Nurseries, small builders and estate yards move soil, paving and feed by barrow over ground too soft or narrow for a loader. Our catalogue needs a radio-controlled flat-deck carrier on two rubber tracks. One person walks beside it and steers from a distance. It must pass a garden gate, carry a half pallet, cross kerb edges when loaded and turn on the spot in a yard.

It works outdoors in rain and mud. If the signal is lost it must stop and stay put, also on a slope. A person at either end must be able to stop it by hand. The yard's own staff service it with ordinary spanners. We expect to sell 200 a year.

| Need | Target or limit |
|---|---|
| Payload | 500 kg, centred, on 400 × 400 mm or more |
| Deck | takes a half pallet, 800 × 600 mm |
| Overall width, length | at most 900 mm, 1150 mm |
| Deck height | at most 450 mm |
| Ground clearance | at least 50 mm |
| Empty mass | at most 150 kg |
| Supply, total drive power | 48 V, 1600 W |
| Speed, loaded, level | 1.8 to 2.5 km/h |
| Slope, loaded | 10 degrees, climbed without a time limit and held without power |
| Turning, loaded | on the spot, on concrete and on soil |
| Mean ground pressure, loaded | at most 35 kPa |
| Running time, loaded, level | at least 1 hour |
| Radio range | at least 150 m |

---

## What 500 kg asks of two tracks

My mass estimate is 171 kg empty, so I size everything for 671 kg, or 6580 N. I take rolling drag as 8% of the weight.

- **Level:** 0.08 × 6580 / 2 × 0.1146 m = 30 N m at each sprocket.
- **10 degree slope:** 6580 × sin 10° / 2 × 0.1146 + 30 = 95 N m, lasting.
- **Kerb:** half the loaded weight on one end wheel, 3300 N. A road wheel may take 2400 N of it.
- **Spin:** drag + friction × weight × mean arm / gauge × radius. This case sets the drive.

## Long on soil, short on concrete

A 160 mm track with 31 links of 72 mm round a ten-tooth sprocket puts the end wheels 756 mm apart. The pressure is 6580 / (2 × 0.16 × 0.756) = 27 kPa.

A long base resists turning. I therefore set sprocket and idler 4 mm high, so on a hard floor the carrier stands on road wheels 228 mm apart. Over a gauge of 560 mm, a spin at friction 0.8 needs 153 N m. On soil the whole run bears, and friction 0.6 needs 183 N m. The price is that the carrier can rock by almost a degree.

| Choice | Alternative | Why it loses |
|---|---|---|
| Track 160 wide | 120 wide | 36 kPa, over the limit |
| 31 links | 35 links | end wheels 900 apart, 1164 over the tread |
| Raised end wheels | all wheels level | 234 N m to spin on concrete instead of 153 |
| Two motors | one motor, steered by braking a track | pivots about one track, not on the spot |
| Reduction 30:1 | 20:1 | about 80 N m lasting, less than the slope's 95 |

## Motor, worm and brake

An 800 W motor at 1500 rpm gives 5.1 N m. Through a 30:1 worm at about 0.74 efficiency that is 113 N m lasting, of which I count on 110. Held to 1400 rpm, the track runs at 46.7 × 0.72 m = 33.6 m/min, or 2.0 km/h.

The size 63 worm reducer is rated 160 N m at that speed. The control board's program, still unwritten, must slow both motors in a spin, where the catalogue rating should be near 200 N m. The driver's current limit gives 240 N m for ten seconds, an overload that the reducer's maker has yet to allow. From rest the worm is less efficient, and I expect about 203 N m.

A worm this efficient can't be trusted to lock. Each motor has a spring-applied 4 N m brake, which makes 120 N m at the sprocket. The slope asks 65.

## An overhung sprocket on a sheet-steel box

The reducer hangs inside the box on a 2 mm wall, through a turned adapter and four M8 screws. Friction carries the torque: 4 × 17 kN × 0.12 × 47.5 mm = 390 N m. The clamped faces stay free of paint, but sealant lies between adapter and wall, so the grip must be proved with it.

That wall mustn't also carry the sprocket's side load. A flange bearing on a 12 mm drive plate takes it, and a stay in front and a gusset behind tie the plate to the box. The kerb and 2.5 kN of track tension together make 4.1 kN, 55 mm outside the bearing: 228 N m, or 86 MPa in the 30 mm shaft. Peak torque makes 86 MPa of shear in the 25 mm seat, at its keyway.

## Beams above the guide horns

The track's guide horns pass between twin road wheels, so the side beam has to fit there too: 50 mm wide in a gap of 62. Cross members run straight out to it would hang only 12 mm above the horns, and a stone would push the horns into them. They end at y 240 instead. Stub arms on top carry the beams, 52 mm above the horns.

With the idler fully out, a kerb under it puts 4.9 kN on the front arm. Over 105 mm that is 518 N m, or 109 MPa in the 40 × 3 cross member.

## Track tension

The idler sits in a fork on a tube that slides in the beam. An M12 screw pushes it and two bolts clamp it. Slots allow 35 mm back for fitting the track and 20 mm forward for stretch. At 6 N m the screw pushes with about 2.5 kN. There is no recoil spring.

## The deck as lid

The deck closes the box on a foam seal. Ribs rest on six plates, so the load bypasses the seal. With 500 kg in the middle, the centre rib sees about 1.0 kN from each pair of stringers that meet on it, 110 mm from its support: roughly 120 MPa.

The 3 mm aluminium sheet weighs 6.4 kg. Steel of that thickness would weigh 18.8.

## Materials and processes for 200 a year

| Pieces | Material | Process | What it asks of the shape |
|---|---|---|---|
| Box, plates, lugs, guards | S235, 2 to 15 mm | laser, press brake | tabs and windows that locate the welding |
| Beams, cross members, deck tubes | S235 square tube | saw, drill or mill | straight cuts |
| Deck sheet, mounting plate | aluminium 5052 | laser | flat |
| Road wheels and rollers | aluminium A356 | sand cast, turned | 2 degree draft, 3 mm fillets |
| Idlers; sprockets | cast iron; ductile iron | sand cast, turned | teeth left as cast, tips turned |
| Shafts, axles | C45 | turned, ground | reliefs at the drive shaft's shoulders |
| Reducer adapters | aluminium 6061 | turned, drilled | round |
| Hub caps | LDPE | moulded | snap bead that strips off the core |

Tracks, motors, brakes, reducers, bearings, drivers and switchgear are bought.

## Power and leads

Four 12 V, 20 Ah lead-acid blocks stand at the front and balance the drives at the rear. Current passes a 60 A fuse, the isolator and a contactor to two drivers. Both stop buttons drop the contactor and close the brakes; on a lost signal the board's program must do so. No lead crosses a moving joint. A fan draws air in over the batteries and out past the drives.

## Building and servicing

1. Weld and coat the frame, with threads plugged and clamped faces masked.
2. Fit the idler forks.
3. Lower each motor and reducer into the box, then fit bearing, shaft and sprocket.
4. Fit the road wheels, and lever the tracks on with the idlers run in.
5. Fit the electrics, then the batteries, then the deck.

Four M10 bolts release the deck in one piece, and the batteries, once disconnected and unclamped, lift straight out.

## Check against the brief

The lighter frame and batteries that the empty mass calls for aren't in the model below; they wait for the buyer's answer.

| Target | Verdict |
|---|---|
| Payload | to be tested; with the load centred, kerb and track pull make about 125 MPa in the fork |
| Deck | met: 1000 × 800 |
| Width, length | met: 800; 1040 with idlers fully out |
| Deck height | met: 403 over the screw heads |
| Clearance | to be tested loaded: 56 under the reducers when level, but 50.9 when rocked back, before the tracks' rubber gives; if that takes 1 mm, the box sides' 4 mm skirt must be cut back |
| Empty mass | missed: about 171 kg. The batteries weigh 24 kg, so lighter ones alone can't save the 21 kg: will the buyer take 171 kg, or pay for lithium batteries and a lighter frame? |
| 48 V, 1600 W | met: four 12 V blocks in series, two 800 W motors |
| Speed | met: 2.0 km/h |
| Slope | holding met: 120 N m against 65; climbing to be tested: 95 of 110 N m, but the cooling of the motors in the box is unproven |
| Turning | to be tested: 153 and 183 N m needed, 203 expected from rest; missed on soil with friction 0.8, which needs 234 |
| Ground pressure | met: 27 kPa |
| Running time | to be tested: about 515 W from 960 Wh, perhaps 1.2 h at this discharge rate |
| Radio range | to be tested: 200 m receiver, but the aerial sits under the deck and must move out if it falls short |
| Stop on lost signal | to be tested: the control board's program is still to be written |
| Stop by hand | met: one button at each end |
| Kerb, loaded | not shown: the fork's 125 MPa leaves out the shock of a drop, to be worked out, then tested |
| Rain and mud | to be tested with a hose before release: the fan's cover is only IP44 |
| Ordinary spanners | missed: battery poles and sprocket need hexagon keys, wheel bearings circlip pliers. Will the buyer allow these? |

Weak spots, still open:

- On soil with friction 0.8 a spin needs 234 N m, so it has to begin while rolling. That misses the brief; it takes a stronger driver and reducer.
- Motor heat limits spinning on soil to about a third of the running time. Is that enough for the buyer?
- A full load at the deck's side edge brings the middle outrigger above 200 MPa, near yield. The load must stand centred, and yellow tape on the deck shows where: a frame round a half pallet's place, with four arms that end at the edges of a load 400 mm square. If the buyer expects edge loads, the outriggers need a thicker wall.
- Without power the carrier can't be pushed: does the buyer need brakes with a hand release?
- Swapped driver leads would reverse the steering. The near lead therefore has a four-pin plug at the board and the far one a six-pin plug, and each is glued into its driver. A driver given the other side's lead still reverses it, so the first run must check it, also after a driver is changed.
- The front stop button stands 8 mm beyond the tracks in mid setting and may meet a wall first, so it must move back.

design.py (build123d, millimetres) builds the pieces and their assembly, and ends with product, the parts list, where each made piece names the folder of its shop programs. Its other words: bodies: what moves as one, the first standing still; joins: how the copies of a body hold; joints: a tree, each at 0 in the pose drawn; stops: copies that meet at the end of a range; couples: gears, screws, belts and cables; followers: pushed along until they touch; rolls: how it runs on the floor; cables: drawn only; order: each copy with the way it comes from, and how far; show: about six seconds of the product at work; along: threaded on before the wire is fixed; carries: the load of its use; yearly: how many are made in a year; spec: the ratings, loads, sizes and flows of such a product; drives: what moves each axis; tools: tool points with their payload. Part 1 of 3:

FILE: design.py
"""Radio-controlled carrier on two rubber tracks: 500 kg deck, two 800 W motors on 48 V.

X points to the idlers, Z up; the near track lies at -Y. A side s is -1 (near) or +1 (far).
"""
import math

from build123d import *


SIDES = (-1, 1)
CLEAR = {3: 3.4, 4: 4.5, 5: 5.5, 6: 6.6, 8: 9, 10: 11}  # clearance holes by thread
COARSE = {3: 0.5, 4: 0.7, 5: 0.8, 6: 1, 8: 1.25, 10: 1.5, 12: 1.75, 16: 2, 20: 2.5}
THIN, SHEET, BRACKET, PLATE, THICK = 2, 3, 6, 8, 15  # steel sheet and plate
CUT_PLAY = 0.3  # of a laser-cut window round a tube, tab or spigot
LEAD_IN = 0.5
EDGE_BREAK = 0.3  # cut on the open edges of deck sheet and box sides before they are coated, and left out of the model
OVERSIZE = 0.1  # plugs and seals over their bores; the plugs' barbed ribs are drawn pressed flat

# Track 160 x 72 x 31. Radii are those round an end wheel; V is measured across from the track's middle.
TRACK_W, PITCH, LINKS, TEETH = 160, 72, 31, 10
TRACK_Y = 280  # the far track mirrors the near one
CORD_R = TEETH * PITCH / (2 * math.pi)
END_X = (LINKS - TEETH) * PITCH / 4  # 31 pitches close at 756
BAR_R, BELT_IN_R, EDGE_R, BELT_OUT_R, TREAD_R = 100, 107, 113, 119, 132
END_RISE = 4  # of sprocket and idler, so that on a hard floor it turns on the short base of the road wheels
AXLE_Z = TREAD_R + END_RISE
EDGE_TAPER, BAND_V, BAND_H = 25, 30, 2  # the band stands up round the horns, between the twin wheels
BAR_L, BAR_H, WINDOW_W = 30, 18, 24  # steel core bars and the windows between them
HORN_H, HORN_V, HORN_ROOT, HORN_TIP = 32, 20.5, (20, 15), (10, 7)
LUG = [(26, 35), (26, 41), (13, 41), (4, 56), (4, 75), (-5, 75), (-5, 54), (6, 38), (-3, 20.5), (3, 17), (13, 35)]
LUG_STAGGER, LUG_DRAFT, STEM_FALL = 8, 11, 0.15

# Road wheels and upper rollers: twins that straddle the horns
BEAM_Z = 135
WHEEL_D, WHEEL_W, WHEEL_V, WHEEL_X, WHEEL_DROP = 120, 35, 31, 114, 50
WHEELS = [(-WHEEL_X, BEAM_Z - WHEEL_DROP, 15), (WHEEL_X, BEAM_Z - WHEEL_DROP, 10), (0, BEAM_Z + WHEEL_DROP, 30)]  # x, z, turn
WHEEL_RIM, WHEEL_WEB, WHEEL_RIBS, WHEEL_RIB, RIB_TOPS = 5, 5, 6, 5, (27, 33)
HUB_D, HUB_L, WHEEL_LIP, WHEEL_LIP_D = 62, 42, 3, 40
NOSE_D, SNAP_D, SNAP_Z, SNAP_W = 58, 56.6, 36.5, 3  # seat of the hub cap
CAP_H, CAP_WALL, CAP_BEAD_D = 18, 2, 57.3
CAP_NOTCH = (8, 2)  # for a screwdriver
B6204, B6205 = (20, 28.6, 47, 14), (25, 33.6, 52, 15)  # bearings: bore, inner ring, outside, width
CLIP47, CLIP52, CLIP25 = (49.5, 1.85, 1.75), (55, 2.15, 2), (23.9, 1.3, 1.2)  # DIN 472, 471: groove diameter, width, ring
SLEEVE_D, SLEEVE_BORE = 28, 20.25
SLEEVE_V = WHEEL_V + WHEEL_LIP
WHEEL_SEATS = (WHEEL_LIP, WHEEL_LIP + B6204[3])
WHEEL_CLIP_Z = WHEEL_SEATS[1] + B6204[3]
AXLE_THREAD, AXLE_V, AXLE_HEAD, AXLE_NECK = 16, 80.5, (27, 10), (19.4, 3)  # the head is left from hexagon bar
AXLE_HEAD_V = WHEEL_V + WHEEL_CLIP_Z
JOURNAL_SHORT = 1.5  # each axle's journal ends short of its washer, so that the nut clamps the inner rings
AXLE_SHOULDER_V = AXLE_HEAD_V - JOURNAL_SHORT
SLIP, PRESS = 0.01, 0.02  # off a shaft that slides through bearings; off the seat of an outer ring that turns
WHEEL_SEAT_D, IDLER_SEAT_D = B6204[2] - PRESS, B6205[2] - PRESS
EAR_R, EAR_BASE, EAR_V, EAR_TAB, EAR_SLOT = 22, 60, 15, (20, 3), (25, 6.2)  # each ear's tab finds a slot in the beam
CAST_FILLET, CAST_DRAFT = 3, 2

# Sprocket and drive line
SPROCKET_TIP_R, TOOTH_W, TOOTH_FLANK, POCKET_PLAY = 117, 18, 28, 1.5
SPROCKET_RIM, SPROCKET_RIM_W, SPROCKET_WEB = (83, 90), 24, 8
SPROCKET_HUB = (-22, 31)
SPROCKET_HOLES, SPROCKET_HOLE_D, SPROCKET_HOLE_R = 6, 40, 58
SPROCKET_TURN = 60
END_WASHER_D, END_WASHER_T, END_WASHER_EDGE, END_SCREW, CSK_D = 60, 9, 1.5, 10, 22.4
SHAFT_D, HOLLOW_D, COLLAR_D, SHAFT_END_Y = 30, 25, 38, 43.5  # in sprocket and bearing; in the reducer
RELIEF_R, RELIEF_DEPTH = 1, 0.3  # at the shaft's shoulders
SHIM = (25.1, 35, 1.5)  # between circlip and reducer
SHAFT_Y = TRACK_Y + SPROCKET_HUB[0]
SHAFT_NOSE = SPROCKET_HUB[1] - SPROCKET_HUB[0] - 0.5
SHAFT_TAIL = SHAFT_END_Y - SHAFT_Y
SHAFT_TAP, SHAFT_DRILL = 20, 26
KEY_W, KEY_H, KEY_SEAT, KEY_RISE = 8, 7, 4, 3.3  # DIN 6885 for shafts of 25 and 30
KEYWAY_TO = SHAFT_D / 2 + KEY_RISE
SPROCKET_KEY, SPROCKET_KEY_Z, REDUCER_KEY = 45, 27, 80
UCF_SIZE, UCF_HOLES, UCF_HOLE_D, UCF_FLANGE, UCF_RING, UCF_RING_D = 108, 83, 12, 14, (2, 40), 41  # flange bearing UCF206
SET_SCREW_AT = 35.5
RING_TURN = {-1: 0, 1: -120}  # of each side's bearing ring on its shaft, so that the set screws face away from the gusset
DRIVE_BORE, DRIVE_ACCESS, DRIVE_NECK, DRIVE_LAP = 44, 10, 95, 45
DRIVE_T, DRIVE_DEPTH = 12, 64  # section of the drive plate at the beam's end
STAY_L, STAY_TAB, STAY_PEG, STAY_HOLE = 90, 30, (11.5, 8), 12  # its tab enters the box wall and its peg the drive plate
GUSSET_FOOT, TONGUE_Z = (90, 200), (-10, 34)  # the gusset's heights on the box side; from the axle, those of the tongue that its head laps
GUSSET_L, GUSSET_SKEW = 75, 10  # it slants forward, so that the drive plate's tongue stays inside the horns' circle

# Worm reducer NMRV063, sized for laden skid turns, its motor and the motor's brake
WORM_RISE, WORM_R, RATIO, TOP_RPM = 63, 12, 30, 1400
CASE_BACK, CASE_TOP, CASE_FACE, CASE_HUB, CASE_FLANGE_X = 72, 102, 53, 56, 95
CASE_FOOT, CASE_FOOT_HOLES, CASE_FOOT_T, OUTPUT_HUB_D, WORM_L = (120, 103), (100, 85), 8, 45, 155
SPIGOT_D, FACE_PCD, FACE_TAPS, FACE_TAP = 80, 95, 8, 14
MOTOR_SQUARE, MOTOR_FLANGE, MOTOR_SPIGOT, MOTOR_HOLES, MOTOR_L = 110, 12, 95, 92, 180
MOTOR_SHAFT, MOTOR_KEY, MOTOR_KEY_SEAT, MOTOR_KEY_Z, WORM_HUB_D, WORM_SCREW_Z = 19, (6, 6, 32), 3.5, -23, 32, -21
OUTLET_RISE, LEAD_YS = 59, (-21, -7, 7, 21)  # three phases and the sensor cable
BRAKE_D, BRAKE_L, BRAKE_PCD, BRAKE_TAP = 87, 37, 72, 12
BRAKE_SHAFT, BRAKE_KEY, BRAKE_KEY_SEAT, BRAKE_KEY_Z = 12, (4, 4, 16), 2.5, MOTOR_L + 11
ADAPTER_D, ADAPTER_T, ADAPTER_PILOT, ADAPTER_RECESS, ADAPTER_BORE = 116, 14, 2, 3.5, 36
ADAPTER_RECESS_D = SPIGOT_D + 0.1
SEAL = (SHAFT_D, 47, 7)

# Idler and tensioner
IDLER_RIM, IDLER_W, IDLER_WEB, IDLER_HUB_D, IDLER_HUB_V, IDLER_LIP_D = 8, 22, 6, 68, 30, 45
IDLER_SPACER_L, IDLER_SPACER_D, IDLER_SPACER_BORE = 19, 33, 25.2
IDLER_SEAT_V = IDLER_SPACER_L / 2 + B6205[3]
FORK_V = IDLER_SEAT_V + IDLER_SPACER_L  # the arms are welded 0.5 wider apart and drawn in by the nuts
FORK_X, FORK_ARM_H, FORK_PLATE_T, FORK_PLATE_W, FORK_PLATE_Z = 258, 60, 10, 112, (76, 192)
FORK_NOTCH = (68, 30)  # the horns rise into it over a stone
IDLER_THREAD, IDLER_AXLE_V = 20, 85
IDLER_SHOULDER_V = FORK_V + PLATE - JOURNAL_SHORT
SLIDER, SLIDER_L = (40, 3, 5), 251  # tube: size, wall, corner; it has 2 of play in the beam until the lock bolts draw it down
SLIDE_NUT, SLIDE_NUT_END = (90, 22, 10), 18
LOCK_XS, LOCK_SLOT, TRAVEL = (25, 186), 10.5, (-35, 20)  # 35 back to fit the track, 20 on to take up 1.8% of its length
TENSION_Z, TENSION_THREAD, TENSION_L = 182, 12, 120  # 6 N m on the screw gives each run its 1.25 kN
LUG_X, LUG_H, CHEEK_L, CHEEK_LAP = 173, 34, 47, 8

# Frame and box
BEAM, BEAM_X = (50, 4, 6), 220
CROSS, CROSS_X, CROSS_Y, PLUG_T = (40, 3, 5), 200, 240, 3  # the cross members end short of the horns
STUB_L = 84  # stub arms on top of them carry the beams, 50 over the horns; a kerb makes 110 MPa in the member and 85 in their seams
GUARD, GUARD_V, GUARD_CORNER = 40, 30, 8  # the square under the beam's rear end hangs outside the horns
BEAM_TOP, BEAM_BOTTOM = BEAM_Z + BEAM[0] / 2, BEAM_Z - BEAM[0] / 2
CROSS_Z, FLOOR_Z = BEAM_BOTTOM - CROSS[0] / 2, BEAM_BOTTOM - CROSS[0]
STUB_Z, STAY_X = CROSS_Z + CROSS[0], -CROSS_X - (CROSS[0] + STAY_L) / 2
SLIDER_Z = BEAM_BOTTOM + BEAM[1] + SLIDER[0] / 2
DRIVE_Y = TRACK_Y - BEAM[0] / 2 - DRIVE_T
COLLAR_L = SHAFT_Y - DRIVE_Y
BOX_Y, BOX_REAR, BOX_FRONT = 175, -424, 488
BOX_IN = BOX_Y - THIN
BOX_TAIL, BOX_STEP_Z, BOX_STEP_TOP = -454, 238, 246  # the reducers' bay; its corner stands 30 behind the box's edge
BAY_FLOOR_Z, BAY_RAMP_X = 62, (-260, -230)  # the floor dips under the reducers
BOX_SKIRT, BOX_NOSE, FLANGE = 4, 30, 20  # the nose is cut back inside the tracks' outline
BREATHER_AT, BREATHER, BREATHER_NUT = (410, 315), (63, 1.5, 10), (70, 6)  # air inlets over the batteries: thread, pitch, length
PANEL_PLAY = 0.4
GUSSET_X, GUSSET_Y = BOX_TAIL + SHEET / 2, BOX_Y + SHEET / 2 * math.sin(math.radians(GUSSET_SKEW))
REDUCER_Y = BOX_IN - ADAPTER_T - CASE_FACE
MOTOR_X, MOTOR_Z = CASE_FLANGE_X - END_X, AXLE_Z + WORM_RISE
SHAFT_HUB_Z = REDUCER_Y - CASE_HUB - SHAFT_Y
SHAFT_STEP_Z, SHAFT_CLIP_Z = SHAFT_HUB_Z + 2 * CASE_HUB, SHAFT_HUB_Z - SHIM[2]

# Deck
DECK_L, DECK_W, DECK_Z, DECK_T = 1000, 800, 400, 3  # the sheet under the coat is aluminium, to keep the empty mass down
RAIL = (25, 1.5, 3)
RAIL_Z, DECK_UNDER = DECK_Z - DECK_T - RAIL[0] / 2, DECK_Z - DECK_T - RAIL[0]
RAIL_X, RAIL_Y = (DECK_L - RAIL[0]) / 2, (DECK_W - RAIL[0]) / 2
SPINE_Y, STRINGER_Y, RIB_X, SEAL_RIB_X = BOX_Y + RAIL[0] / 2, 60, 300, -415
SCREW_X = (-RAIL_X, -167, 167, RAIL_X)
DECK_SCREWS = [(x, s * RAIL_Y) for s in SIDES for x in SCREW_X] + [(s * RAIL_X, 0) for s in SIDES]
RIVET_NUT_D, RIVET_HEAD_D, VENT_D = 9, 11, 4
GASKET_W, GASKET_T, GASKET_GAP, GASKET_FRONT = 10, 10, 7, 480  # squeezed by 30% as the deck is pressed down to start its bolts
BOX_TOP = DECK_UNDER - GASKET_GAP
SUPPORT, REST = (40, 46), (50, 40)
DECK_LUG, BOLT_Z = (45, 62), DECK_UNDER - 28  # four bolts through the box's sides hold the deck, which lifts off whole
LUG_Y = BOX_IN - BRACKET  # the lugs are welded 0.5 further in and drawn out by the bolts
WELD_NUT, WELD_COLLAR = (17, 8), (12.5, 1.15)  # DIN 929 M10
DECK_BOLTS = [(s, e * RIB_X) for s in SIDES for e in SIDES]
LOAD_MARK, SMALL_LOAD, LOAD_TAPE = (810, 610), 400, (25, 0.5)  # a half pallet's place with 5 of play all round; tape: width, thickness

# Battery and electrics
BATTERY, BATTERY_X, BATTERY_STEP, POLE_X, POLE_Y, POLE_H = (181.5, 77, 163), 340, 79, 78, 26, 4
BATTERY_YS = [(k - 1.5) * BATTERY_STEP for k in range(4)]
MAT_T, MAT_W, STOP, STOP_L, STOP_SPAN = 3, 312, (20, 3), 280, 185
LID_Z = FLOOR_Z + MAT_T + BATTERY[2]
POLE_Z = LID_Z + POLE_H
CLAMP, ROD_Y, ROD_L = (344, 36, 16), 165, 150
LINK_SPAN, LINK_W, LINK_PLAY = BATTERY_STEP - 2 * POLE_Y, 14, 2
BOSS_D, BOSS_H, BOSS_TAP, BOSS_DRILL, BOSS_PEG, PEG_HOLE = 12, 45, 18, 23, (6, 1.5), 6.2
TRAY_X, TRAY_W, TRAY_T = (-45, 240), 316, 5
TRAY_Z = FLOOR_Z + BOSS_H + TRAY_T
TRAY_BOSSES = [(x, s * 145) for x in (-33, 160) for s in SIDES]
DRIVER_X, DRIVER_Y, DRIVER, DRIVER_HOLES, FOOT_T = 60, 111.5, (136, 84, 45), (152, 70), 4
CONTACTOR_AT, FUSE_AT, MINUS_AT = (185, 0), (222, 85), (222, -80)
CONVERTER_AT, BOARD_AT, RECEIVER_AT = (118, 0), (38, 0), (-28, 0)
CONTACTOR_EARS, FUSE_EARS, MINUS_EARS, CONVERTER_EARS = 60, 70, 90, 70
FUSE_STUDS, STUD_Z, STUD_TOP = 30, 14, 28
BOARD, BOARD_HOLES, BOARD_LIFT = (90, 64, 1.6), (80, 54), 6
# Each duty has a plug of its own kind, so that no lead fits a socket with other pins: JST VH 2 for the supply, XH 5 for both stop buttons,
# XH 3 for the contactor's coil, XH 2 for the brakes, XH 4 for the near driver, XH 6 with its end pins empty for the far one,
# PH 4 for the receiver and PH 2 for the fan
VH_PITCH, XH_PITCH, PH_PITCH = 3.96, 2.5, 2
SOCKETS = {"supply": (37, 15), "stops": (37, 0), "coil": (37, -15), "radio": (-37, 0), "near": (0, -26), "far": (0, 26),
           "near brake": (14, -26), "far brake": (25, -26), "fan": (20, 26)}
SOCKET_PITCH = {**dict.fromkeys(SOCKETS, XH_PITCH), "supply": VH_PITCH, "radio": PH_PITCH, "fan": PH_PITCH}
STOP_PAIR = 1.5  # pitches from the stop socket's empty middle pin to each button's pair
# Fittings in the rear wall: y and z, thread, pitch
PANEL = {"isolator": ((120, 325), 40, 1.5), "socket": ((40, 265), 20, 1), "meter": ((-145, 275), 28, 1.5), "stop": ((30, 322), 22, 1),
         "aerial": ((-150, 335), 6, 0.75), "charge fuse": ((90, 262), 12, 1), "control fuse": ((140, 262), 12, 1)}
STOP_BOX, STOP_BOX_HOLES, FRONT_STOP_AT = (68, 68, 53), (54, 54), (0, 335)  # both stop buttons stand out past the deck's ends
FAN_AT, FAN, FAN_BORE, FAN_HOLES, FAN_COVER_T = (-65, 298), (92, 92, 25), 88, (82.5, 82.5), 10
HARNESS_Z, FRONT_HARNESS_Z, CLIP_Y = 300, 266, BOX_IN - 7
CLIPS = [*((s, x, HARNESS_Z) for s in SIDES for x in (-190, -10)), (-1, 230, FRONT_HARNESS_Z)]


def grid(size, centre=(0, 0)):
    """The four corners of a rectangle."""
    return [(centre[0] + i * size[0] / 2, centre[1] + j * size[1] / 2) for i in SIDES for j in SIDES]


def ears(span, centre=(0, 0)):
    """Two fixing holes, one each side along Y."""
    return [(centre[0], centre[1] + s * span / 2) for s in SIDES]


UNIT_SCREWS = [*(p for s in SIDES for p in grid(DRIVER_HOLES, (DRIVER_X, s * DRIVER_Y))), *ears(CONTACTOR_EARS, CONTACTOR_AT),
               *ears(FUSE_EARS, FUSE_AT), *ears(MINUS_EARS, MINUS_AT), *ears(CONVERTER_EARS, CONVERTER_AT)]
BOARD_SCREWS = grid(BOARD_HOLES, BOARD_AT)
FAN_SCREWS, STOP_BOX_SCREWS = grid(FAN_HOLES, FAN_AT), grid(STOP_BOX_HOLES, PANEL["stop"][0])
REAR_HOLES = [*((at, d + PANEL_PLAY) for at, d, _ in PANEL.values()), (FAN_AT, FAN_BORE), *((at, CLEAR[4]) for at in FAN_SCREWS + STOP_BOX_SCREWS)]
FRONT_HOLE_D = PANEL["stop"][1] + PANEL_PLAY
RODS = ears(2 * ROD_Y, (BATTERY_X, 0))
CASE_HOLES = [(p.position.X, p.position.Y) for p in PolarLocations(FACE_PCD / 2, FACE_TAPS)]
FACE_HOLES = CASE_HOLES[::2]  # the four that lie between the flange bearing's bolts take the screws
FOOT = (Align.CENTER, Align.CENTER, Align.MIN)
HEAD = (Align.CENTER, Align.CENTER, Align.MAX)


def outline(points, radii=None, plane=Plane.XY):
    """A closed sketch through points; radii rounds the corners that it names by index."""
    with BuildSketch(plane) as sketch:
        Polygon(*points, align=None)
        for k, radius in (radii or {}).items():
            fillet(sketch.vertices().sort_by_distance((*points[k], 0))[0], radius)
    return sketch.sketch


def half_section(points, radii=None):
    """The (radius, z) section of a round piece."""
    return outline(points, radii, Plane.XZ)


def strip(points, thickness, plane):
    """The section of a sheet folded along a middle line, with an inside radius of one thickness."""
    with BuildSketch(plane) as sketch:
        with BuildLine():
            FilletPolyline(*points, radius=1.5 * thickness)
        trace(line_width=thickness)
    return sketch.sketch.clean()


def tube_section(tube):
    """A square tube's section across X."""
    size, wall, corner = tube
    with BuildSketch(Plane.YZ) as sketch:
        RectangleRounded(size, size, corner)
        RectangleRounded(size - 2 * wall, size - 2 * wall, corner - wall, mode=Mode.SUBTRACT)
    return sketch.sketch


def angle_section(size, wall):
    """An angle bar's section across X, its legs along +Y and +Z."""
    return outline([(0, 0), (size, 0), (size, wall), (wall, wall), (wall, size), (0, size)], plane=Plane.YZ)


# ---- Deck

def make_deck_sheet():
    with BuildPart() as part:
        with BuildSketch():
            RectangleRounded(DECK_L, DECK_W, 2)
            with Locations(*DECK_SCREWS):
                Circle(7.5 / 2, mode=Mode.SUBTRACT)
        extrude(amount=DECK_T)
    return part.part


def make_load_mark():
    """Tape round a half pallet's place; its arms end at the edges of the smallest load."""
    (length, width), (tape, thickness) = LOAD_MARK, LOAD_TAPE
    with BuildPart() as part:
        with BuildSketch():
            Rectangle(length + 2 * tape, width + 2 * tape)
            Rectangle(length, width, mode=Mode.SUBTRACT)
            Rectangle(length + tape, tape)
            Rectangle(tape, width + tape)
            Rectangle(SMALL_LOAD, SMALL_LOAD, mode=Mode.SUBTRACT)
        extrude(amount=thickness)
    return part.part


RAIL_LENGTHS = {"side rail": DECK_L - 2 * THIN, "end rail": DECK_W - 2 * RAIL[0], "spine": DECK_L - 2 * RAIL[0],
                "rib": 2 * SPINE_Y - RAIL[0], "outrigger": RAIL_Y - SPINE_Y - RAIL[0], "stringer": RIB_X - RAIL[0]}
RAIL_NUTS = {"side rail": SCREW_X, "end rail": (0,)}


def make_deck_tube(kind):
    """Rails have countersunk holes for rivet nuts; the other tubes have a vent underneath."""
    with BuildPart() as part:
        extrude(tube_section(RAIL), amount=RAIL_LENGTHS[kind] / 2, both=True)
        if kind in RAIL_NUTS:
            with Locations(*[(x, 0, RAIL[0] / 2) for x in RAIL_NUTS[kind]]):
                CounterSinkHole(RIVET_NUT_D / 2, RIVET_HEAD_D / 2, depth=2 * RAIL[1], counter_sink_angle=90)
        else:
            Cylinder(VENT_D / 2, RAIL[0], align=HEAD, mode=Mode.SUBTRACT)
    return part.part


def make_rail_cap():
    with BuildPart() as part:
        with BuildSketch():
            RectangleRounded(RAIL[0], RAIL[0], RAIL[2])
        extrude(amount=THIN)
    return part.part


def make_deck_lug():
    """Straddles a rib and hangs inside a support; the origin is its bolt, and the hole takes the weld nut's collar."""
    with BuildPart() as part:
        with BuildSketch():
            with Locations((0, RAIL_Z - BOLT_Z + 5)):
                RectangleRounded(*DECK_LUG, 4, align=(Align.CENTER, Align.MAX))
            with Locations((0, DECK_UNDER - BOLT_Z)):
                Rectangle(RAIL[0] + CUT_PLAY, RAIL[0], align=(Align.CENTER, Align.MIN), mode=Mode.SUBTRACT)
            Circle(WELD_COLLAR[0] / 2, mode=Mode.SUBTRACT)
        extrude(amount=SHEET)
    return part.part


def make_deck_support():
    """Welded to the box wall, hole on hole; a rib lies on its upper edge. The origin is the deck bolt."""
    with BuildPart() as part:
        with BuildSketch():
            with Locations((0, DECK_UNDER - BOLT_Z)):
                RectangleRounded(*SUPPORT, 3, align=(Align.CENTER, Align.MAX))
            Circle(CLEAR[10] / 2, mode=Mode.SUBTRACT)
        extrude(amount=BRACKET)
    return part.part


def make_deck_rest():
    """Welded to the box wall; the middle rib lies on its upper edge, which is the origin."""
    with BuildPart() as part:
        with BuildSketch():
            RectangleRounded(*REST, 3, align=(Align.CENTER, Align.MAX))
        extrude(amount=BRACKET)
    return part.part


# ---- Box and frame

SHELL_LINE = [(BOX_REAR + FLANGE, BOX_TOP - THIN / 2), (BOX_REAR + THIN / 2, BOX_TOP - THIN / 2), (BOX_REAR + THIN / 2, BOX_STEP_TOP - THIN / 2),
              (BOX_TAIL + THIN / 2, BOX_STEP_Z - THIN / 2), (BOX_TAIL + THIN / 2, BAY_FLOOR_Z - THIN / 2), (BAY_RAMP_X[0], BAY_FLOOR_Z - THIN / 2),
              (BAY_RAMP_X[1], FLOOR_Z - THIN / 2), (BOX_FRONT - THIN / 2 - BOX_NOSE, FLOOR_Z - THIN / 2),
              (BOX_FRONT - THIN / 2, FLOOR_Z - THIN / 2 + BOX_NOSE), (BOX_FRONT - THIN / 2, BOX_TOP - THIN / 2), (BOX_FRONT - FLANGE, BOX_TOP - THIN / 2)]


def make_box_shell():
    """Rear wall, floor and front wall in one fold."""
    with BuildPart() as part:
        extrude(strip(SHELL_LINE, THIN, Plane.XZ), amount=BOX_IN, both=True)
        with BuildSketch(Plane.YZ.offset(BOX_REAR)):
            for at, d in REAR_HOLES:
                with Locations(at):
                    Circle(d / 2)
        with BuildSketch(Plane.YZ.offset(BOX_FRONT - THIN)):
            with Locations(FRONT_STOP_AT):
                Circle(FRONT_HOLE_D / 2)
        extrude(amount=THIN, mode=Mode.SUBTRACT)
        with Locations(*[(x, y, FLOOR_Z) for x, y in TRAY_BOSSES + RODS]):
            Hole(PEG_HOLE / 2, THIN)
    return part.part


def box_side_web(top):
    """The side wall in X and Z, up to a height. Each tall window takes a cross member and its stub arm."""
    bottom, bay = (z - THIN - BOX_SKIRT for z in (FLOOR_Z, BAY_FLOOR_Z))
    corners = [(BOX_TAIL, bay), (BAY_RAMP_X[0], bay), (BAY_RAMP_X[1], bottom), (BOX_FRONT - BOX_NOSE, bottom), (BOX_FRONT, bottom + BOX_NOSE),
               (BOX_FRONT, top), (BOX_REAR, top), (BOX_REAR, BOX_STEP_TOP), (BOX_TAIL, BOX_STEP_Z)]
    with BuildSketch() as sketch:
        add(outline(corners, {0: 5, 3: 5, 4: 5, 7: 3, 8: 4}))
        with Locations(*[(e * CROSS_X, BEAM_BOTTOM) for e in SIDES]):
            RectangleRounded(CROSS[0] + CUT_PLAY, 2 * CROSS[0] + CUT_PLAY, CROSS[2], mode=Mode.SUBTRACT)
        with Locations((STAY_X, BEAM_Z)):
            Rectangle(STAY_TAB + CUT_PLAY, SHEET + CUT_PLAY, mode=Mode.SUBTRACT)
        with Locations(*[(e * RIB_X, BOLT_Z) for e in SIDES]):
            Circle(CLEAR[10] / 2, mode=Mode.SUBTRACT)
        with Locations(BREATHER_AT):
            Circle((BREATHER[0] + PANEL_PLAY) / 2, mode=Mode.SUBTRACT)
        with Locations((-END_X, AXLE_Z)):
            Circle((SPIGOT_D + CUT_PLAY) / 2, mode=Mode.SUBTRACT)
            with Locations(*FACE_HOLES):
                Circle(CLEAR[8] / 2, mode=Mode.SUBTRACT)
    return sketch.sketch


SIDE_BEND_Z = BOX_TOP - 2 * THIN


def make_box_side(s):
    """The wall lies in XY with its inner face on Z = 0; the flange turns outward."""
    line = [(SIDE_BEND_Z - THIN, THIN / 2), (BOX_TOP - THIN / 2, THIN / 2), (BOX_TOP - THIN / 2, THIN + FLANGE)]
    with BuildPart() as part:
        extrude(box_side_web(SIDE_BEND_Z), amount=THIN)
        extrude(strip(line, THIN, Plane.YZ.offset(BOX_REAR)), amount=BOX_FRONT - BOX_REAR, dir=(1, 0, 0))
        if s > 0:
            mirror(about=Plane.XY, mode=Mode.REPLACE)
    return part.part


def make_cross_member():
    with BuildPart() as part:
        extrude(tube_section(CROSS), amount=CROSS_Y, both=True)
    return part.part


def make_stub_arm():
    """The origin is its outer end, which butts on the beam or the drive plate."""
    with BuildPart() as part:
        extrude(tube_section(CROSS), amount=-STUB_L)
    return part.part


GUARD_LINE = [(0, -SHEET / 2), (GUARD_V + SHEET / 2, -SHEET / 2), (GUARD_V + SHEET / 2, -GUARD)]


def make_track_guard():
    """Welded under the beam; its hanging leg keeps the horns in line ahead of the sprocket."""
    with BuildPart() as part:
        extrude(strip(GUARD_LINE, SHEET, Plane.YZ), amount=GUARD / 2, both=True)
        fillet(part.edges().filter_by(Axis.Y).group_by(Axis.Z)[0], GUARD_CORNER)
    return part.part


# By wall of the beam, lower and upper: each slot's middle, length and width. The ends of the lock bolts' slots stop the slide
BEAM_SLOTS = {way: [((x, e * EAR_V), *EAR_SLOT) for x, z, _ in WHEELS if way * (z - BEAM_Z) > 0 for e in SIDES] for way in SIDES}
BEAM_SLOTS[-1] += [((x + sum(TRAVEL) / 2, 0), TRAVEL[1] - TRAVEL[0] + 10, LOCK_SLOT) for x in LOCK_XS]


def make_side_beam():
    with BuildPart() as part:
        extrude(tube_section(BEAM), amount=BEAM_X, both=True)
        for way, slots in BEAM_SLOTS.items():
            with BuildSketch():
                for at, length, width in slots:
                    with Locations(at):
                        SlotOverall(length, width)
            extrude(amount=way * BEAM[0], mode=Mode.SUBTRACT)
    return part.part


def make_axle_ear():
    """The origin is the axle; the straight edge stands on the beam."""
    rise = WHEEL_DROP - BEAM[0] / 2
    with BuildPart() as part:
        with BuildSketch():
            with BuildLine():
                eye = CenterArc((0, 0), EAR_R, -163, 146)
                Polyline(eye @ 1, (EAR_BASE / 2, rise), (-EAR_BASE / 2, rise), eye @ 0)
            make_face()
            with Locations((0, rise)):
                Rectangle(*EAR_TAB, align=(Align.CENTER, Align.MIN))
            Circle((SLEEVE_D + CUT_PLAY) / 2, mode=Mode.SUBTRACT)
        extrude(amount=BRACKET / 2, both=True)
    return part.part


def make_bush(outside, bore, length):
    """Axle sleeve and bearing spacers."""
    with BuildPart() as part:
        Cylinder(outside / 2, length, align=FOOT)
        Hole(bore / 2)
        chamfer(part.edges().filter_by(GeomType.CIRCLE), 0.3)
    return part.part


def make_axle_sleeve():
    return make_bush(SLEEVE_D, SLEEVE_BORE, 2 * SLEEVE_V)


def make_drive_plate():
    """Carries the flange bearing; a key reaches the reducer's screws through two holes and two notches."""
    half, top, bottom, end = UCF_SIZE / 2, BEAM_TOP - AXLE_Z, BEAM_BOTTOM - AXLE_Z, END_X - BEAM_X + DRIVE_LAP
    corners = [(-half, -half), (half, -half), (DRIVE_NECK, bottom), (end, bottom), (end, top), (end - DRIVE_LAP, bottom + DRIVE_DEPTH), (half, half), (-half, half)]
    skew = math.radians(GUSSET_SKEW)
    tip = END_X + GUSSET_X + GUSSET_L * math.sin(skew) + SHEET / 2 * math.cos(skew)
    tongue = [(-half, TONGUE_Z[1]), (tip, TONGUE_Z[1]), (tip, TONGUE_Z[0]), (-half, TONGUE_Z[0])]
    with BuildPart() as part:
        with BuildSketch():
            add(outline(corners + tongue, {0: 12, 1: 15, 2: 30, 5: 30, 6: 30, 7: 12, 8: 4, 11: 4}))
            Circle(DRIVE_BORE / 2, mode=Mode.SUBTRACT)
            with Locations(*grid((UCF_HOLES, UCF_HOLES))):
                Circle(CLEAR[10] / 2, mode=Mode.SUBTRACT)
            with Locations(*FACE_HOLES):
                Circle(DRIVE_ACCESS / 2, mode=Mode.SUBTRACT)
            with PolarLocations(FACE_PCD / 2, 2, 90):
                Rectangle(DRIVE_ACCESS, DRIVE_ACCESS, align=(Align.MIN, Align.CENTER), mode=Mode.SUBTRACT)
            with Locations((STAY_X + END_X, BEAM_Z - AXLE_Z)):
                Circle(STAY_HOLE / 2, mode=Mode.SUBTRACT)
        extrude(amount=DRIVE_T / 2, both=True)
    return part.part


def make_drive_stay():
    """Ties the drive plate to the box wall and lines their holes up."""
    span = DRIVE_Y - BOX_Y
    with BuildPart() as part:
        with BuildSketch():
            Rectangle(STAY_L, span, align=(Align.CENTER, Align.MIN))
            Rectangle(STAY_TAB, THIN, align=(Align.CENTER, Align.MAX))
            with Locations((0, span)):
                Rectangle(*STAY_PEG, align=(Align.CENTER, Align.MIN))
        extrude(amount=SHEET / 2, both=True)
    return part.part


def make_drive_gusset():
    """Stands on the box side in line with the rear wall and holds the drive plate's rear end, so that the shaft can't tilt
    and wring the wall round the reducer. The origin lies on the wall, at the axle's height."""
    low, high = (z - AXLE_Z for z in GUSSET_FOOT)
    with BuildPart() as part:
        extrude(outline([(0, low), (GUSSET_L, TONGUE_Z[0]), (GUSSET_L, TONGUE_Z[1]), (0, high)]), amount=SHEET / 2, both=True)
    return part.part


def make_tension_lug():
    """The origin is the screw's axis."""
    with BuildPart() as part:
        with BuildSketch():
            with Locations((0, BEAM_TOP + LUG_H / 2 - TENSION_Z)):
                Rectangle(BEAM[0], LUG_H)
        extrude(amount=THICK)
        Hole(TENSION_THREAD / 2)
    return part.part


def make_lug_cheek():
    """Laps the beam's side and the lug; the origin is the lug's front foot."""
    corners = [(0, -CHEEK_LAP), (0, LUG_H), (-THICK, LUG_H), (-CHEEK_L, 3), (-CHEEK_L, -CHEEK_LAP)]
    with BuildPart() as part:
        extrude(outline(corners, {0: 2, 2: 3, 3: 3, 4: 2}), amount=SHEET / 2, both=True)
    return part.part


# ---- Wheels

def pocket_outline(z):
    """One pocket of a road wheel at a height; its walls open upward by the draft."""
    lean = (WHEEL_W - z) * math.tan(math.radians(CAST_DRAFT))
    inner, outer, rib = HUB_D / 2 + lean, WHEEL_D / 2 - WHEEL_RIM - lean, WHEEL_RIB / 2 + lean
    with BuildSketch(Plane.XY.offset(z)) as sketch:
        Circle(outer)
        Circle(inner, mode=Mode.SUBTRACT)
        with PolarLocations(0, WHEEL_RIBS // 2, angular_range=180):
            Rectangle(WHEEL_D, 2 * rib, mode=Mode.SUBTRACT)
        add(sketch.faces().sort_by(Axis.Y)[-1], mode=Mode.REPLACE)
        fillet(sketch.vertices(), CAST_FILLET + 1.5 - lean)
    return sketch.sketch


def wheel_pockets():
    """The sand that forms the pockets and the sloping tops of the ribs."""
    inner, outer, top = HUB_D / 2 + 0.5, WHEEL_D / 2 - WHEEL_RIM - 0.5, HUB_L + 5
    with BuildPart() as pocket:
        extrude(pocket_outline(top), amount=WHEEL_WEB - top, taper=CAST_DRAFT)
        fillet(pocket.edges().group_by(Axis.Z)[0], CAST_FILLET)
    with BuildPart() as sand:
        with PolarLocations(0, WHEEL_RIBS):
            add(pocket.part)
        revolve(half_section([(inner, RIB_TOPS[0]), (outer, RIB_TOPS[1]), (outer + 0.5, top), (inner - 0.5, top)], {0: 2, 1: 2}), Axis.Z)
    return sand.part


def make_road_wheel():
    """Z = 0 is the face toward the horns. Two sealed 6204 bearings lie side by side between the lip and a circlip."""
    rim, seat, nose, snap, groove, c = WHEEL_D / 2, WHEEL_SEAT_D / 2, NOSE_D / 2, SNAP_D / 2, CLIP47[0] / 2, LEAD_IN
    section = [(WHEEL_LIP_D / 2, 0), (rim - 1, 0), (rim, 1), (rim, WHEEL_W - 1), (rim - 1, WHEEL_W), (nose, WHEEL_W),
               (nose, SNAP_Z), (snap, SNAP_Z), (snap, SNAP_Z + SNAP_W), (nose, SNAP_Z + SNAP_W), (nose, HUB_L - 1), (nose - 1, HUB_L),
               (seat + c, HUB_L), (seat, HUB_L - c), (seat, WHEEL_CLIP_Z + CLIP47[1]), (groove, WHEEL_CLIP_Z + CLIP47[1]),
               (groove, WHEEL_CLIP_Z), (seat, WHEEL_CLIP_Z), (seat, WHEEL_LIP), (WHEEL_LIP_D / 2, WHEEL_LIP)]
    with BuildPart() as part:
        revolve(half_section(section), Axis.Z)
        add(wheel_pockets(), mode=Mode.SUBTRACT)
    return part.part


CAP_MOUTH_R, CAP_LEAN = NOSE_D / 2 + 0.25, 0.3


def cap_blank():
    """A hub cap's outside."""
    with BuildPart() as part:
        revolve(half_section([(0, 0), (HUB_D / 2, 0), (HUB_D / 2 - CAP_LEAN, CAP_H), (0, CAP_H)], {2: 3}), Axis.Z)
    return part.part


def make_hub_cap():
    """Its bead goes over the hub's nose on a slope of 12 degrees, and out of the groove on one of 45."""
    mouth, bead, low, top = CAP_MOUTH_R, CAP_BEAD_D / 2, SNAP_Z - WHEEL_W, CAP_H - CAP_WALL
    ledge = low + SNAP_W - 0.4
    room = [(0, 0), (mouth, 0), (mouth - 0.15, low), (bead, ledge - 0.5), (bead, ledge), (bead + 0.5, ledge + 0.5), (mouth - CAP_LEAN, top), (0, top)]
    with BuildPart() as part:
        add(cap_blank())
        revolve(half_section(room, {2: 2, 5: 0.5, 6: 1.5}), Axis.Z, mode=Mode.SUBTRACT)
        with BuildSketch(Plane.XZ):
            RectangleRounded(CAP_NOTCH[0], 2 * CAP_NOTCH[1], 0.8)
        extrude(amount=HUB_D, both=True, mode=Mode.SUBTRACT)
    return part.part


def axle_end(d, shoulder, thread, end):
    """From a journal's lead-in, over a relief, to the tip of the thread."""
    r, t, pitch = (d - SLIP) / 2, thread / 2, COARSE[thread]
    root, relief = t - 0.75 * pitch, 1.5 * pitch
    return [(r, shoulder - LEAD_IN), (r - LEAD_IN, shoulder), (root, shoulder), (root, shoulder + relief), (t, shoulder + relief),
            (t, end - 0.75 * pitch), (root, end), (0, end)]


def make_wheel_axle():
    """Done up by its head from outside, while a spanner holds the inner nut."""
    (across, height), (neck_d, neck_l), r = AXLE_HEAD, AXLE_NECK, (B6204[0] - SLIP) / 2
    under, top = AXLE_HEAD_V, AXLE_HEAD_V + height
    tip = [(x, -z) for x, z in reversed(axle_end(B6204[0], AXLE_SHOULDER_V, AXLE_THREAD, AXLE_V))]
    with BuildPart() as part:
        with BuildSketch(Plane.XY.offset(under)):
            RegularPolygon(across / 2, 6, major_radius=False)
        extrude(amount=height)
        revolve(half_section([(0, under), (across / 2 - 1 + height, under), (across / 2 - 1, top), (0, top)]), Axis.Z, mode=Mode.INTERSECT)
        revolve(half_section([*tip, (r, under - neck_l), (neck_d / 2, under - neck_l), (neck_d / 2, under), (0, under)]), Axis.Z)
    return part.part


def dish(hub_r, rim_r, web, way):
    """Section of the cast hollow between hub and rim, on one side of a web."""
    reach = 40
    lean = reach * math.tan(math.radians(CAST_DRAFT))
    return half_section([(hub_r, way * web / 2), (rim_r, way * web / 2), (rim_r + lean, way * reach), (hub_r - lean, way * reach)],
                        {0: CAST_FILLET, 1: CAST_FILLET})


HUB_STOCK = 2.5  # a cast hub's root stands this far outside its turned nose


def make_idler():
    """Runs between the horns, on the core bars. Two sealed 6205 bearings lie between the lip and a circlip."""
    hub, seat, groove, w, c = IDLER_HUB_D / 2, IDLER_SEAT_D / 2, CLIP52[0] / 2, IDLER_W / 2, LEAD_IN
    v, clip = IDLER_HUB_V, IDLER_SEAT_V
    with BuildPart() as part:
        revolve(half_section([(0, -w), (BAR_R - 2, -w), (BAR_R, 2 - w), (BAR_R, w - 2), (BAR_R - 2, w), (0, w)]), Axis.Z)
        for way in SIDES:
            revolve(dish(hub + HUB_STOCK, BAR_R - IDLER_RIM, IDLER_WEB, way), Axis.Z, mode=Mode.SUBTRACT)
        revolve(half_section([(0, -v), (hub - 1, -v), (hub, 1 - v), (hub, v - 1), (hub - 1, v), (0, v)]), Axis.Z)
        bore = [(0, -v), (IDLER_LIP_D / 2, -v), (IDLER_LIP_D / 2, -clip), (seat, -clip), (seat, clip), (groove, clip),
                (groove, clip + CLIP52[1]), (seat, clip + CLIP52[1]), (seat, v - c), (seat + c, v), (0, v)]
        revolve(half_section(bore), Axis.Z, mode=Mode.SUBTRACT)
    return part.part


def make_idler_axle():
    half = axle_end(B6205[0], IDLER_SHOULDER_V, IDLER_THREAD, IDLER_AXLE_V)
    with BuildPart() as part:
        revolve(half_section([(x, -z) for x, z in reversed(half)] + half), Axis.Z)
    return part.part


def make_idler_spacer():
    return make_bush(IDLER_SPACER_D, IDLER_SPACER_BORE, IDLER_SPACER_L)


# ---- Idler fork

def make_slider():
    """The origin is the end that butts on the fork plate."""
    with BuildPart() as part:
        extrude(tube_section(SLIDER), amount=-SLIDER_L)
        with Locations(*[(x - FORK_X, 0, 0) for x in LOCK_XS]):
            Cylinder(CLEAR[10] / 2, SLIDER[0], align=HEAD, mode=Mode.SUBTRACT)
    return part.part


def make_slide_nut():
    """One lies in each end of the slider, flush with it and welded there; the origin is its lock bolt."""
    with BuildPart() as part:
        with BuildSketch():
            with Locations((SLIDE_NUT[0] / 2 - SLIDE_NUT_END, 0)):
                RectangleRounded(*SLIDE_NUT[:2], 2)
        extrude(amount=SLIDE_NUT[2])
        Hole(10 / 2)
    return part.part


def make_fork_plate():
    half, high, gap = FORK_PLATE_W / 2, (FORK_PLATE_Z[1] - FORK_PLATE_Z[0]) / 2, FORK_NOTCH[0] / 2
    side = [(gap, FORK_NOTCH[1] - high), (gap, -high), (half, -high), (half, high)]
    with BuildPart() as part:
        extrude(outline(side + [(-x, y) for x, y in reversed(side)], dict.fromkeys(range(8), 6)), amount=FORK_PLATE_T)
    return part.part


def make_fork_arm():
    """The origin is the idler's axle."""
    with BuildPart() as part:
        with BuildSketch():
            Rectangle(END_X - FORK_X - FORK_PLATE_T, FORK_ARM_H, align=(Align.MAX, Align.CENTER))
            Circle(FORK_ARM_H / 2)
            Circle((B6205[0] + 0.4) / 2, mode=Mode.SUBTRACT)
        extrude(amount=PLATE)
    return part.part


# ---- Drive

GAP_R = BAR_H / 2 + POCKET_PLAY


def tooth_gap():
    """The gap for one core bar, on +X: a flat root, round corners and flanks that let the bar roll out."""
    radius, flank, reach = GAP_R, math.radians(TOOTH_FLANK), 30
    root = (BAR_L - BAR_H) / 2 + radius * math.tan(math.pi / 4 - flank / 2)
    mouth = root + reach * math.tan(flank)
    return outline([(BAR_R, -root), (BAR_R + reach, -mouth), (BAR_R + reach, mouth), (BAR_R, root)], {0: radius, 3: radius})


def sprocket_holes():
    """The sand in the six cast holes, drafted from the middle."""
    r, reach = SPROCKET_HOLE_D / 2, SPROCKET_RIM_W
    wide = r + reach * math.tan(math.radians(CAST_DRAFT))
    with BuildPart() as hole:
        revolve(half_section([(0, -reach), (wide, -reach), (r, 0), (wide, reach), (0, reach)]), Axis.Z)
    with BuildPart() as sand:
        with PolarLocations(SPROCKET_HOLE_R, SPROCKET_HOLES):
            add(hole.part)
    return sand.part


def sprocket_wheel(stock=0):
    """Web, rim and teeth as cast, drafted from the middle; the stock on the tips is turned off."""
    w, t, rim, tip = SPROCKET_RIM_W / 2, TOOTH_W / 2, SPROCKET_RIM[1], SPROCKET_TIP_R
    side = [(tip + stock, t - 2 - stock), (tip - 2, t), (rim + 1, t), (rim - 0.5, w), (0, w)]
    with BuildPart() as gap:
        extrude(tooth_gap(), amount=w, both=True, taper=-CAST_DRAFT)
    with BuildPart() as part:
        revolve(half_section([*((r, -z) for r, z in reversed(side)), (tip + 1.2 * stock, 0), *side], {2: 2, 8: 2}), Axis.Z)
        for way in SIDES:
            revolve(dish(HUB_D / 2 + HUB_STOCK, SPROCKET_RIM[0], SPROCKET_WEB, way), Axis.Z, mode=Mode.SUBTRACT)
        add(sprocket_holes(), mode=Mode.SUBTRACT)
        with PolarLocations(0, TEETH, 180 / TEETH):
            add(gap.part, mode=Mode.SUBTRACT)
    return part.part


def make_sprocket():
    """Z = 0 is the track's middle; a tooth, a hole and the keyway lie on +X."""
    hub, r, (low, high) = HUB_D / 2, SHAFT_D / 2, SPROCKET_HUB
    with BuildPart() as part:
        add(sprocket_wheel())
        revolve(half_section([(0, low), (hub - 1, low), (hub, low + 1), (hub, high - 1), (hub - 1, high), (0, high)]), Axis.Z)
        revolve(half_section([(0, low), (r + 1, low), (r, low + 1), (r, high), (0, high)]), Axis.Z, mode=Mode.SUBTRACT)
        Box(KEYWAY_TO, KEY_W, 2 * high, align=(Align.MIN, Align.CENTER, Align.CENTER), mode=Mode.SUBTRACT)
    return part.part


REDUCER_KEY_Z = SHAFT_HUB_Z + REDUCER_KEY / 2
SHOULDERS = [(SHAFT_D, 0, 1), (SHAFT_D, -COLLAR_L, -1), (HOLLOW_D, SHAFT_STEP_Z, -1)]  # the seat's diameter, z, and the way that it faces

def make_drive_shaft():
    """Z = 0 is the sprocket's shoulder, where 160 N m of bending make 115 MPa in the relief. The step and the circlip hold it in the
    reducer's hub, whose keyway runs out at the tail, so that its key goes in last."""
    r, thin, collar, groove, c = (SHAFT_D - SLIP) / 2, (HOLLOW_D - SLIP) / 2, COLLAR_D / 2, CLIP25[0] / 2, LEAD_IN
    section = [(0, SHAFT_TAIL), (thin - 1, SHAFT_TAIL), (thin, SHAFT_TAIL + 1), (thin, SHAFT_CLIP_Z - CLIP25[1]), (groove, SHAFT_CLIP_Z - CLIP25[1]),
               (groove, SHAFT_CLIP_Z), (thin, SHAFT_CLIP_Z), (thin, SHAFT_STEP_Z), (r - c, SHAFT_STEP_Z), (r, SHAFT_STEP_Z + c),
               (r, -COLLAR_L), (collar - c, -COLLAR_L), (collar, c - COLLAR_L), (collar, -c),
               (collar - c, 0), (r, 0), (r, SHAFT_NOSE - 1), (r - 1, SHAFT_NOSE), (END_SCREW / 2, SHAFT_NOSE),
               (END_SCREW / 2, SHAFT_NOSE - SHAFT_TAP), (4.25, SHAFT_NOSE - SHAFT_TAP), (4.25, SHAFT_NOSE - SHAFT_DRILL), (0, SHAFT_NOSE - SHAFT_DRILL - 2.5)]
    with BuildPart() as part:
        revolve(half_section(section), Axis.Z)
        for d, z, way in SHOULDERS:
            with Locations((0, 0, z + way * RELIEF_R)):
                Cylinder(d / 2 - RELIEF_DEPTH + RELIEF_R, RELIEF_R, align=HEAD if way > 0 else FOOT)
                Torus(d / 2 - RELIEF_DEPTH + RELIEF_R, RELIEF_R, mode=Mode.SUBTRACT)
        for d, z, length in ((SHAFT_D, SPROCKET_KEY_Z, SPROCKET_KEY), (HOLLOW_D, SHAFT_HUB_Z, 2 * REDUCER_KEY)):
            with BuildSketch(Plane.YZ.offset(d / 2 - KEY_SEAT)):
                with Locations((0, z)):
                    SlotOverall(length, KEY_W, rotation=90)
            extrude(amount=KEY_H, mode=Mode.SUBTRACT)
    return part.part


def make_end_washer():
    r, hole, sink = END_WASHER_D / 2, CLEAR[END_SCREW] / 2, CSK_D / 2
    with BuildPart() as part:
        revolve(half_section([(hole, 0), (r, 0), (r, END_WASHER_T - END_WASHER_EDGE), (r - END_WASHER_EDGE, END_WASHER_T), (sink, END_WASHER_T),
                              (hole, END_WASHER_T - sink + hole)]), Axis.Z)
    return part.part


def make_reducer_adapter():
    """Z = 0 lies on the reducer's side face (NMRV063: spigot 80, eight M8 on 95); the pilot enters the box wall and holds the seal."""
    r, pilot, recess, seal, top, c = ADAPTER_D / 2, SPIGOT_D / 2, ADAPTER_RECESS_D / 2, SEAL[1] / 2, ADAPTER_T + ADAPTER_PILOT, LEAD_IN
    section = [(ADAPTER_BORE / 2, ADAPTER_RECESS), (recess, ADAPTER_RECESS), (recess, c), (recess + c, 0), (r - c, 0), (r, c),
               (r, ADAPTER_T - c), (r - c, ADAPTER_T), (pilot, ADAPTER_T), (pilot, top - c), (pilot - c, top), (seal + c, top),
               (seal, top - c), (seal, top - SEAL[2] - c), (ADAPTER_BORE / 2, top - SEAL[2] - c)]
    with BuildPart() as part:
        revolve(half_section(section), Axis.Z)
        with Locations(*FACE_HOLES):
            Hole(CLEAR[8] / 2)
    return part.part


# ---- Battery holder and mounting plate

def make_boss():
    """Its peg finds a hole in the floor and is welded from below; tapped M6."""
    with BuildPart() as part:
        Cylinder(BOSS_D / 2, BOSS_H, align=FOOT)
        Cylinder(BOSS_PEG[0] / 2, BOSS_PEG[1], align=HEAD)
        rims = part.edges().filter_by(GeomType.CIRCLE).sort_by(Axis.Z)
        chamfer([rims[0], rims[-1]], LEAD_IN)
        with Locations((0, 0, BOSS_H)):
            Hole(6 / 2, BOSS_TAP)
            Hole(5 / 2, BOSS_DRILL)
    return part.part


def make_mounting_plate():
    """Carries the electrics and spreads the drivers' heat."""
    with BuildPart() as part:
        with BuildSketch():
            with Locations((sum(TRAY_X) / 2, 0)):
                RectangleRounded(TRAY_X[1] - TRAY_X[0], TRAY_W, 10)
            for d, places in ((CLEAR[6], TRAY_BOSSES), (4, UNIT_SCREWS), (3, BOARD_SCREWS)):
                with Locations(*places):
                    Circle(d / 2, mode=Mode.SUBTRACT)
        extrude(amount=TRAY_T)
    return part.part


def make_battery_stop():
    with BuildPart() as part:
        extrude(angle_section(*STOP), amount=STOP_L / 2, both=True)
    return part.part


def make_battery_mat():
    with BuildPart() as part:
        with BuildSketch():
            RectangleRounded(BATTERY[0], MAT_W, 5)
        extrude(amount=MAT_T)
    return part.part


CLAMP_LINE = [(-(CLAMP[1] - THIN) / 2, CLAMP[2]), (-(CLAMP[1] - THIN) / 2, THIN / 2), ((CLAMP[1] - THIN) / 2, THIN / 2), ((CLAMP[1] - THIN) / 2, CLAMP[2])]


def make_battery_clamp():
    with BuildPart() as part:
        extrude(strip(CLAMP_LINE, THIN, Plane.XZ), amount=CLAMP[0] / 2, both=True)
        with Locations(*ears(2 * ROD_Y)):
            Hole(CLEAR[6] / 2)
    return part.part


def make_battery_link():
    with BuildPart() as part:
        with BuildSketch():
            SlotCenterToCenter(LINK_SPAN + LINK_PLAY, LINK_W, rotation=90)
            with Locations(*ears(LINK_SPAN)):
                SlotCenterToCenter(LINK_PLAY, CLEAR[5], rotation=90, mode=Mode.SUBTRACT)
        extrude(amount=THIN)
    return part.part


def make_control_board():
    with BuildPart() as part:
        with BuildSketch():
            Rectangle(*BOARD[:2])
            with Locations(*grid(BOARD_HOLES)):
                Circle(3.2 / 2, mode=Mode.SUBTRACT)
        extrude(amount=BOARD[2])
    return part.part


# ---- Bought: track

def track_line():
    """The cord line in XY, from under the rear road wheel to the front one, round the idler, over the roller and round the sprocket."""
    small = [(Vector(x, z - AXLE_Z), WHEEL_D / 2 + CORD_R - BELT_IN_R) for x, z, _ in WHEELS]
    wheels = [*small[:2], (Vector(END_X, 0), CORD_R), small[2], (Vector(-END_X, 0), CORD_R), small[0]]
    leaves = [math.degrees(math.atan2((b - a).Y, (b - a).X) + math.asin((ra - rb) / (b - a).length)) - 90 for (a, ra), (b, rb) in zip(wheels, wheels[1:])]
    with BuildLine():
        wraps = [CenterArc(*wheel, on, (off - on) % 360) for wheel, on, off in zip(wheels[1:], leaves, leaves[1:] + leaves[:1])]
        return [edge for k, wrap in enumerate(wraps) for edge in (Line(wraps[k - 1] @ 1, wrap @ 0), wrap)]


def track_stations(line, shift=0):
    """A place at each core bar, or shifted from it: X along the track, Z outward from the cord line."""
    length, places = sum(edge.length for edge in line), []
    for k in range(LINKS):
        run = (shift + k * length / LINKS) % length
        for edge in line:
            if run <= edge.length:
                along = edge % (run / edge.length)
                places.append(Plane(edge @ (run / edge.length), along, along.cross(Vector(0, 0, 1))).location)
                break
            run -= edge.length
    return places


def make_track():
    """The loop lies in XY: a carcass with thin edges and a raised band inside, and at each pitch a core bar, a window, two horns and two Y-shaped lugs."""
    line, half = track_line(), TRACK_W / 2
    section = [(BELT_IN_R, -half), (EDGE_R, -half), (BELT_OUT_R, EDGE_TAPER - half), (BELT_OUT_R, half - EDGE_TAPER), (EDGE_R, half), (BELT_IN_R, half),
               (BELT_IN_R, BAND_V), (BELT_IN_R - BAND_H, BAND_V - 1), (BELT_IN_R - BAND_H, 1 - BAND_V), (BELT_IN_R, -BAND_V)]
    with BuildPart() as link:
        with BuildSketch(Plane.XZ):
            with Locations((0, BAR_R + BAR_H / 2 - CORD_R)):
                SlotOverall(BAR_L, BAR_H)
        extrude(amount=HORN_V, both=True)
        for s in SIDES:
            for radius, size in ((BELT_IN_R + 1, HORN_ROOT), (BELT_IN_R - HORN_H, HORN_TIP)):
                with BuildSketch(Plane.XY.offset(radius - CORD_R)):
                    with Locations((0, s * HORN_V)):
                        Rectangle(*size)
            loft(ruled=True)
    with BuildPart() as lug:
        extrude(outline(LUG, plane=Plane.XY.offset(TREAD_R - CORD_R)), amount=TREAD_R - EDGE_R + 3, dir=(0, 0, -1), taper=-LUG_DRAFT)
        split(bisect_by=Plane((6, 0, TREAD_R - CORD_R), z_dir=(STEM_FALL, 0, 1)), keep=Keep.BOTTOM)
    with BuildPart() as window:
        Box(PITCH - BAR_L + BAR_H / 2, WINDOW_W, 2 * BAR_H)
    stations = track_stations(line)
    between = track_stations(line, -PITCH / 2)
    with BuildPart() as part:
        sweep(outline([(-r - END_RISE, v) for r, v in section], plane=Plane.YZ.offset(-WHEEL_X)), Wire(line))
        with Locations(*between):
            add(window.part, mode=Mode.SUBTRACT)
        with Locations(*stations):
            add(link.part)
        with Locations(*track_stations(line, LUG_STAGGER - PITCH / 2), *[p * Rot(0, 0, 180) for p in track_stations(line, -LUG_STAGGER - PITCH / 2)]):
            add(lug.part)
    return part.part


# ---- Bought: drive units

def make_reducer_case():
    """NMRV063. The origin is the middle of the output, which runs along Y; the worm runs along X above it."""
    with BuildPart() as part:
        with BuildSketch(Plane.XZ):
            with Locations((0, (CASE_TOP - CASE_BACK) / 2)):
                RectangleRounded(2 * CASE_BACK - 8, CASE_TOP + CASE_BACK - 8, 20)
        extrude(amount=30, both=True)
        for radius, half in ((65, 42), (55, CASE_FACE), (SPIGOT_D / 2, CASE_HUB)):
            Cylinder(radius, 2 * half, rotation=(90, 0, 0))
        with BuildSketch(Plane.YZ.offset(-CASE_BACK)):
            with Locations((0, WORM_RISE)):
                Circle(35)
        extrude(amount=CASE_BACK + CASE_FLANGE_X)
        for plane in (Plane.XY.offset(-CASE_BACK), Plane.XY.offset(CASE_TOP - CASE_FOOT_T), Plane.YZ.offset(-CASE_BACK)):
            with BuildSketch(plane):  # feet
                size, holes = (CASE_FOOT, CASE_FOOT_HOLES) if plane.z_dir.Z else (CASE_FOOT[::-1], CASE_FOOT_HOLES[::-1])
                RectangleRounded(*size, 5)
                with Locations(*grid(holes)):
                    Circle(8.5 / 2, mode=Mode.SUBTRACT)
            extrude(amount=CASE_FOOT_T)
        flange = Plane.YZ.offset(CASE_FLANGE_X).shift_origin((CASE_FLANGE_X, 0, WORM_RISE))
        with BuildSketch(flange):
            RectangleRounded(MOTOR_SQUARE, MOTOR_SQUARE, 8)
        extrude(amount=-MOTOR_FLANGE)
        with Locations(flange):
            CounterBoreHole((WORM_HUB_D + 0.2) / 2, (MOTOR_SPIGOT + 0.1) / 2, 4, depth=WORM_L + 2)
            with Locations(*grid((MOTOR_HOLES, MOTOR_HOLES))):
                Hole(8 / 2, MOTOR_FLANGE)
        with Locations((CASE_FLANGE_X + WORM_SCREW_Z, 0, CASE_TOP)):  # to the worm's set screw
            Hole(8 / 2, CASE_TOP - WORM_RISE)
        for radius, half in ((56, 17), ((OUTPUT_HUB_D + 0.2) / 2, CASE_HUB)):
            Cylinder(radius, 2 * half, rotation=(90, 0, 0), mode=Mode.SUBTRACT)
        with Locations(Plane.XZ.offset(CASE_FACE), (-Plane.XZ).offset(CASE_FACE)):
            with Locations(*CASE_HOLES):
                Hole(8 / 2, FACE_TAP)
    return part.part


def make_reducer_wheel():
    """Bronze wheel on the hollow output hub, bore 25 H8 with a keyway of 8."""
    with BuildPart() as part:
        Cylinder(OUTPUT_HUB_D / 2, 2 * CASE_HUB)
        Cylinder(WORM_RISE - WORM_R - 0.2, 28)
        with Locations((0, 0, CASE_HUB)):
            CounterSinkHole(HOLLOW_D / 2, HOLLOW_D / 2 + RELIEF_R, counter_sink_angle=90)
        Box(HOLLOW_D / 2 + KEY_RISE, KEY_W, 2 * CASE_HUB, align=(Align.MIN, Align.CENTER, Align.CENTER), mode=Mode.SUBTRACT)
    return part.part


def make_reducer_worm():
    """Z = 0 is the motor flange; hollow input of 19 with a keyway of 6."""
    hub, bore = WORM_HUB_D / 2, MOTOR_SHAFT / 2
    with BuildPart() as part:
        revolve(half_section([(0, -WORM_L), (hub, -WORM_L), (hub, 14 - WORM_L), (WORM_R, 14 - WORM_L), (WORM_R, -52), (hub, -52), (hub, -5),
                              (bore, -5), (bore, -46), (0, -46)]), Axis.Z)
        Box(bore + 2.8, MOTOR_KEY[0], 46, align=(Align.MIN, Align.CENTER, Align.MAX), mode=Mode.SUBTRACT)
        with Locations(Location((-hub, 0, WORM_SCREW_Z), (0, -90, 0))):
            Hole(6 / 2, hub)
    return part.part


BRAKE_HOLES = [(p.position.X, p.position.Y) for p in PolarLocations(BRAKE_PCD / 2, 3)]
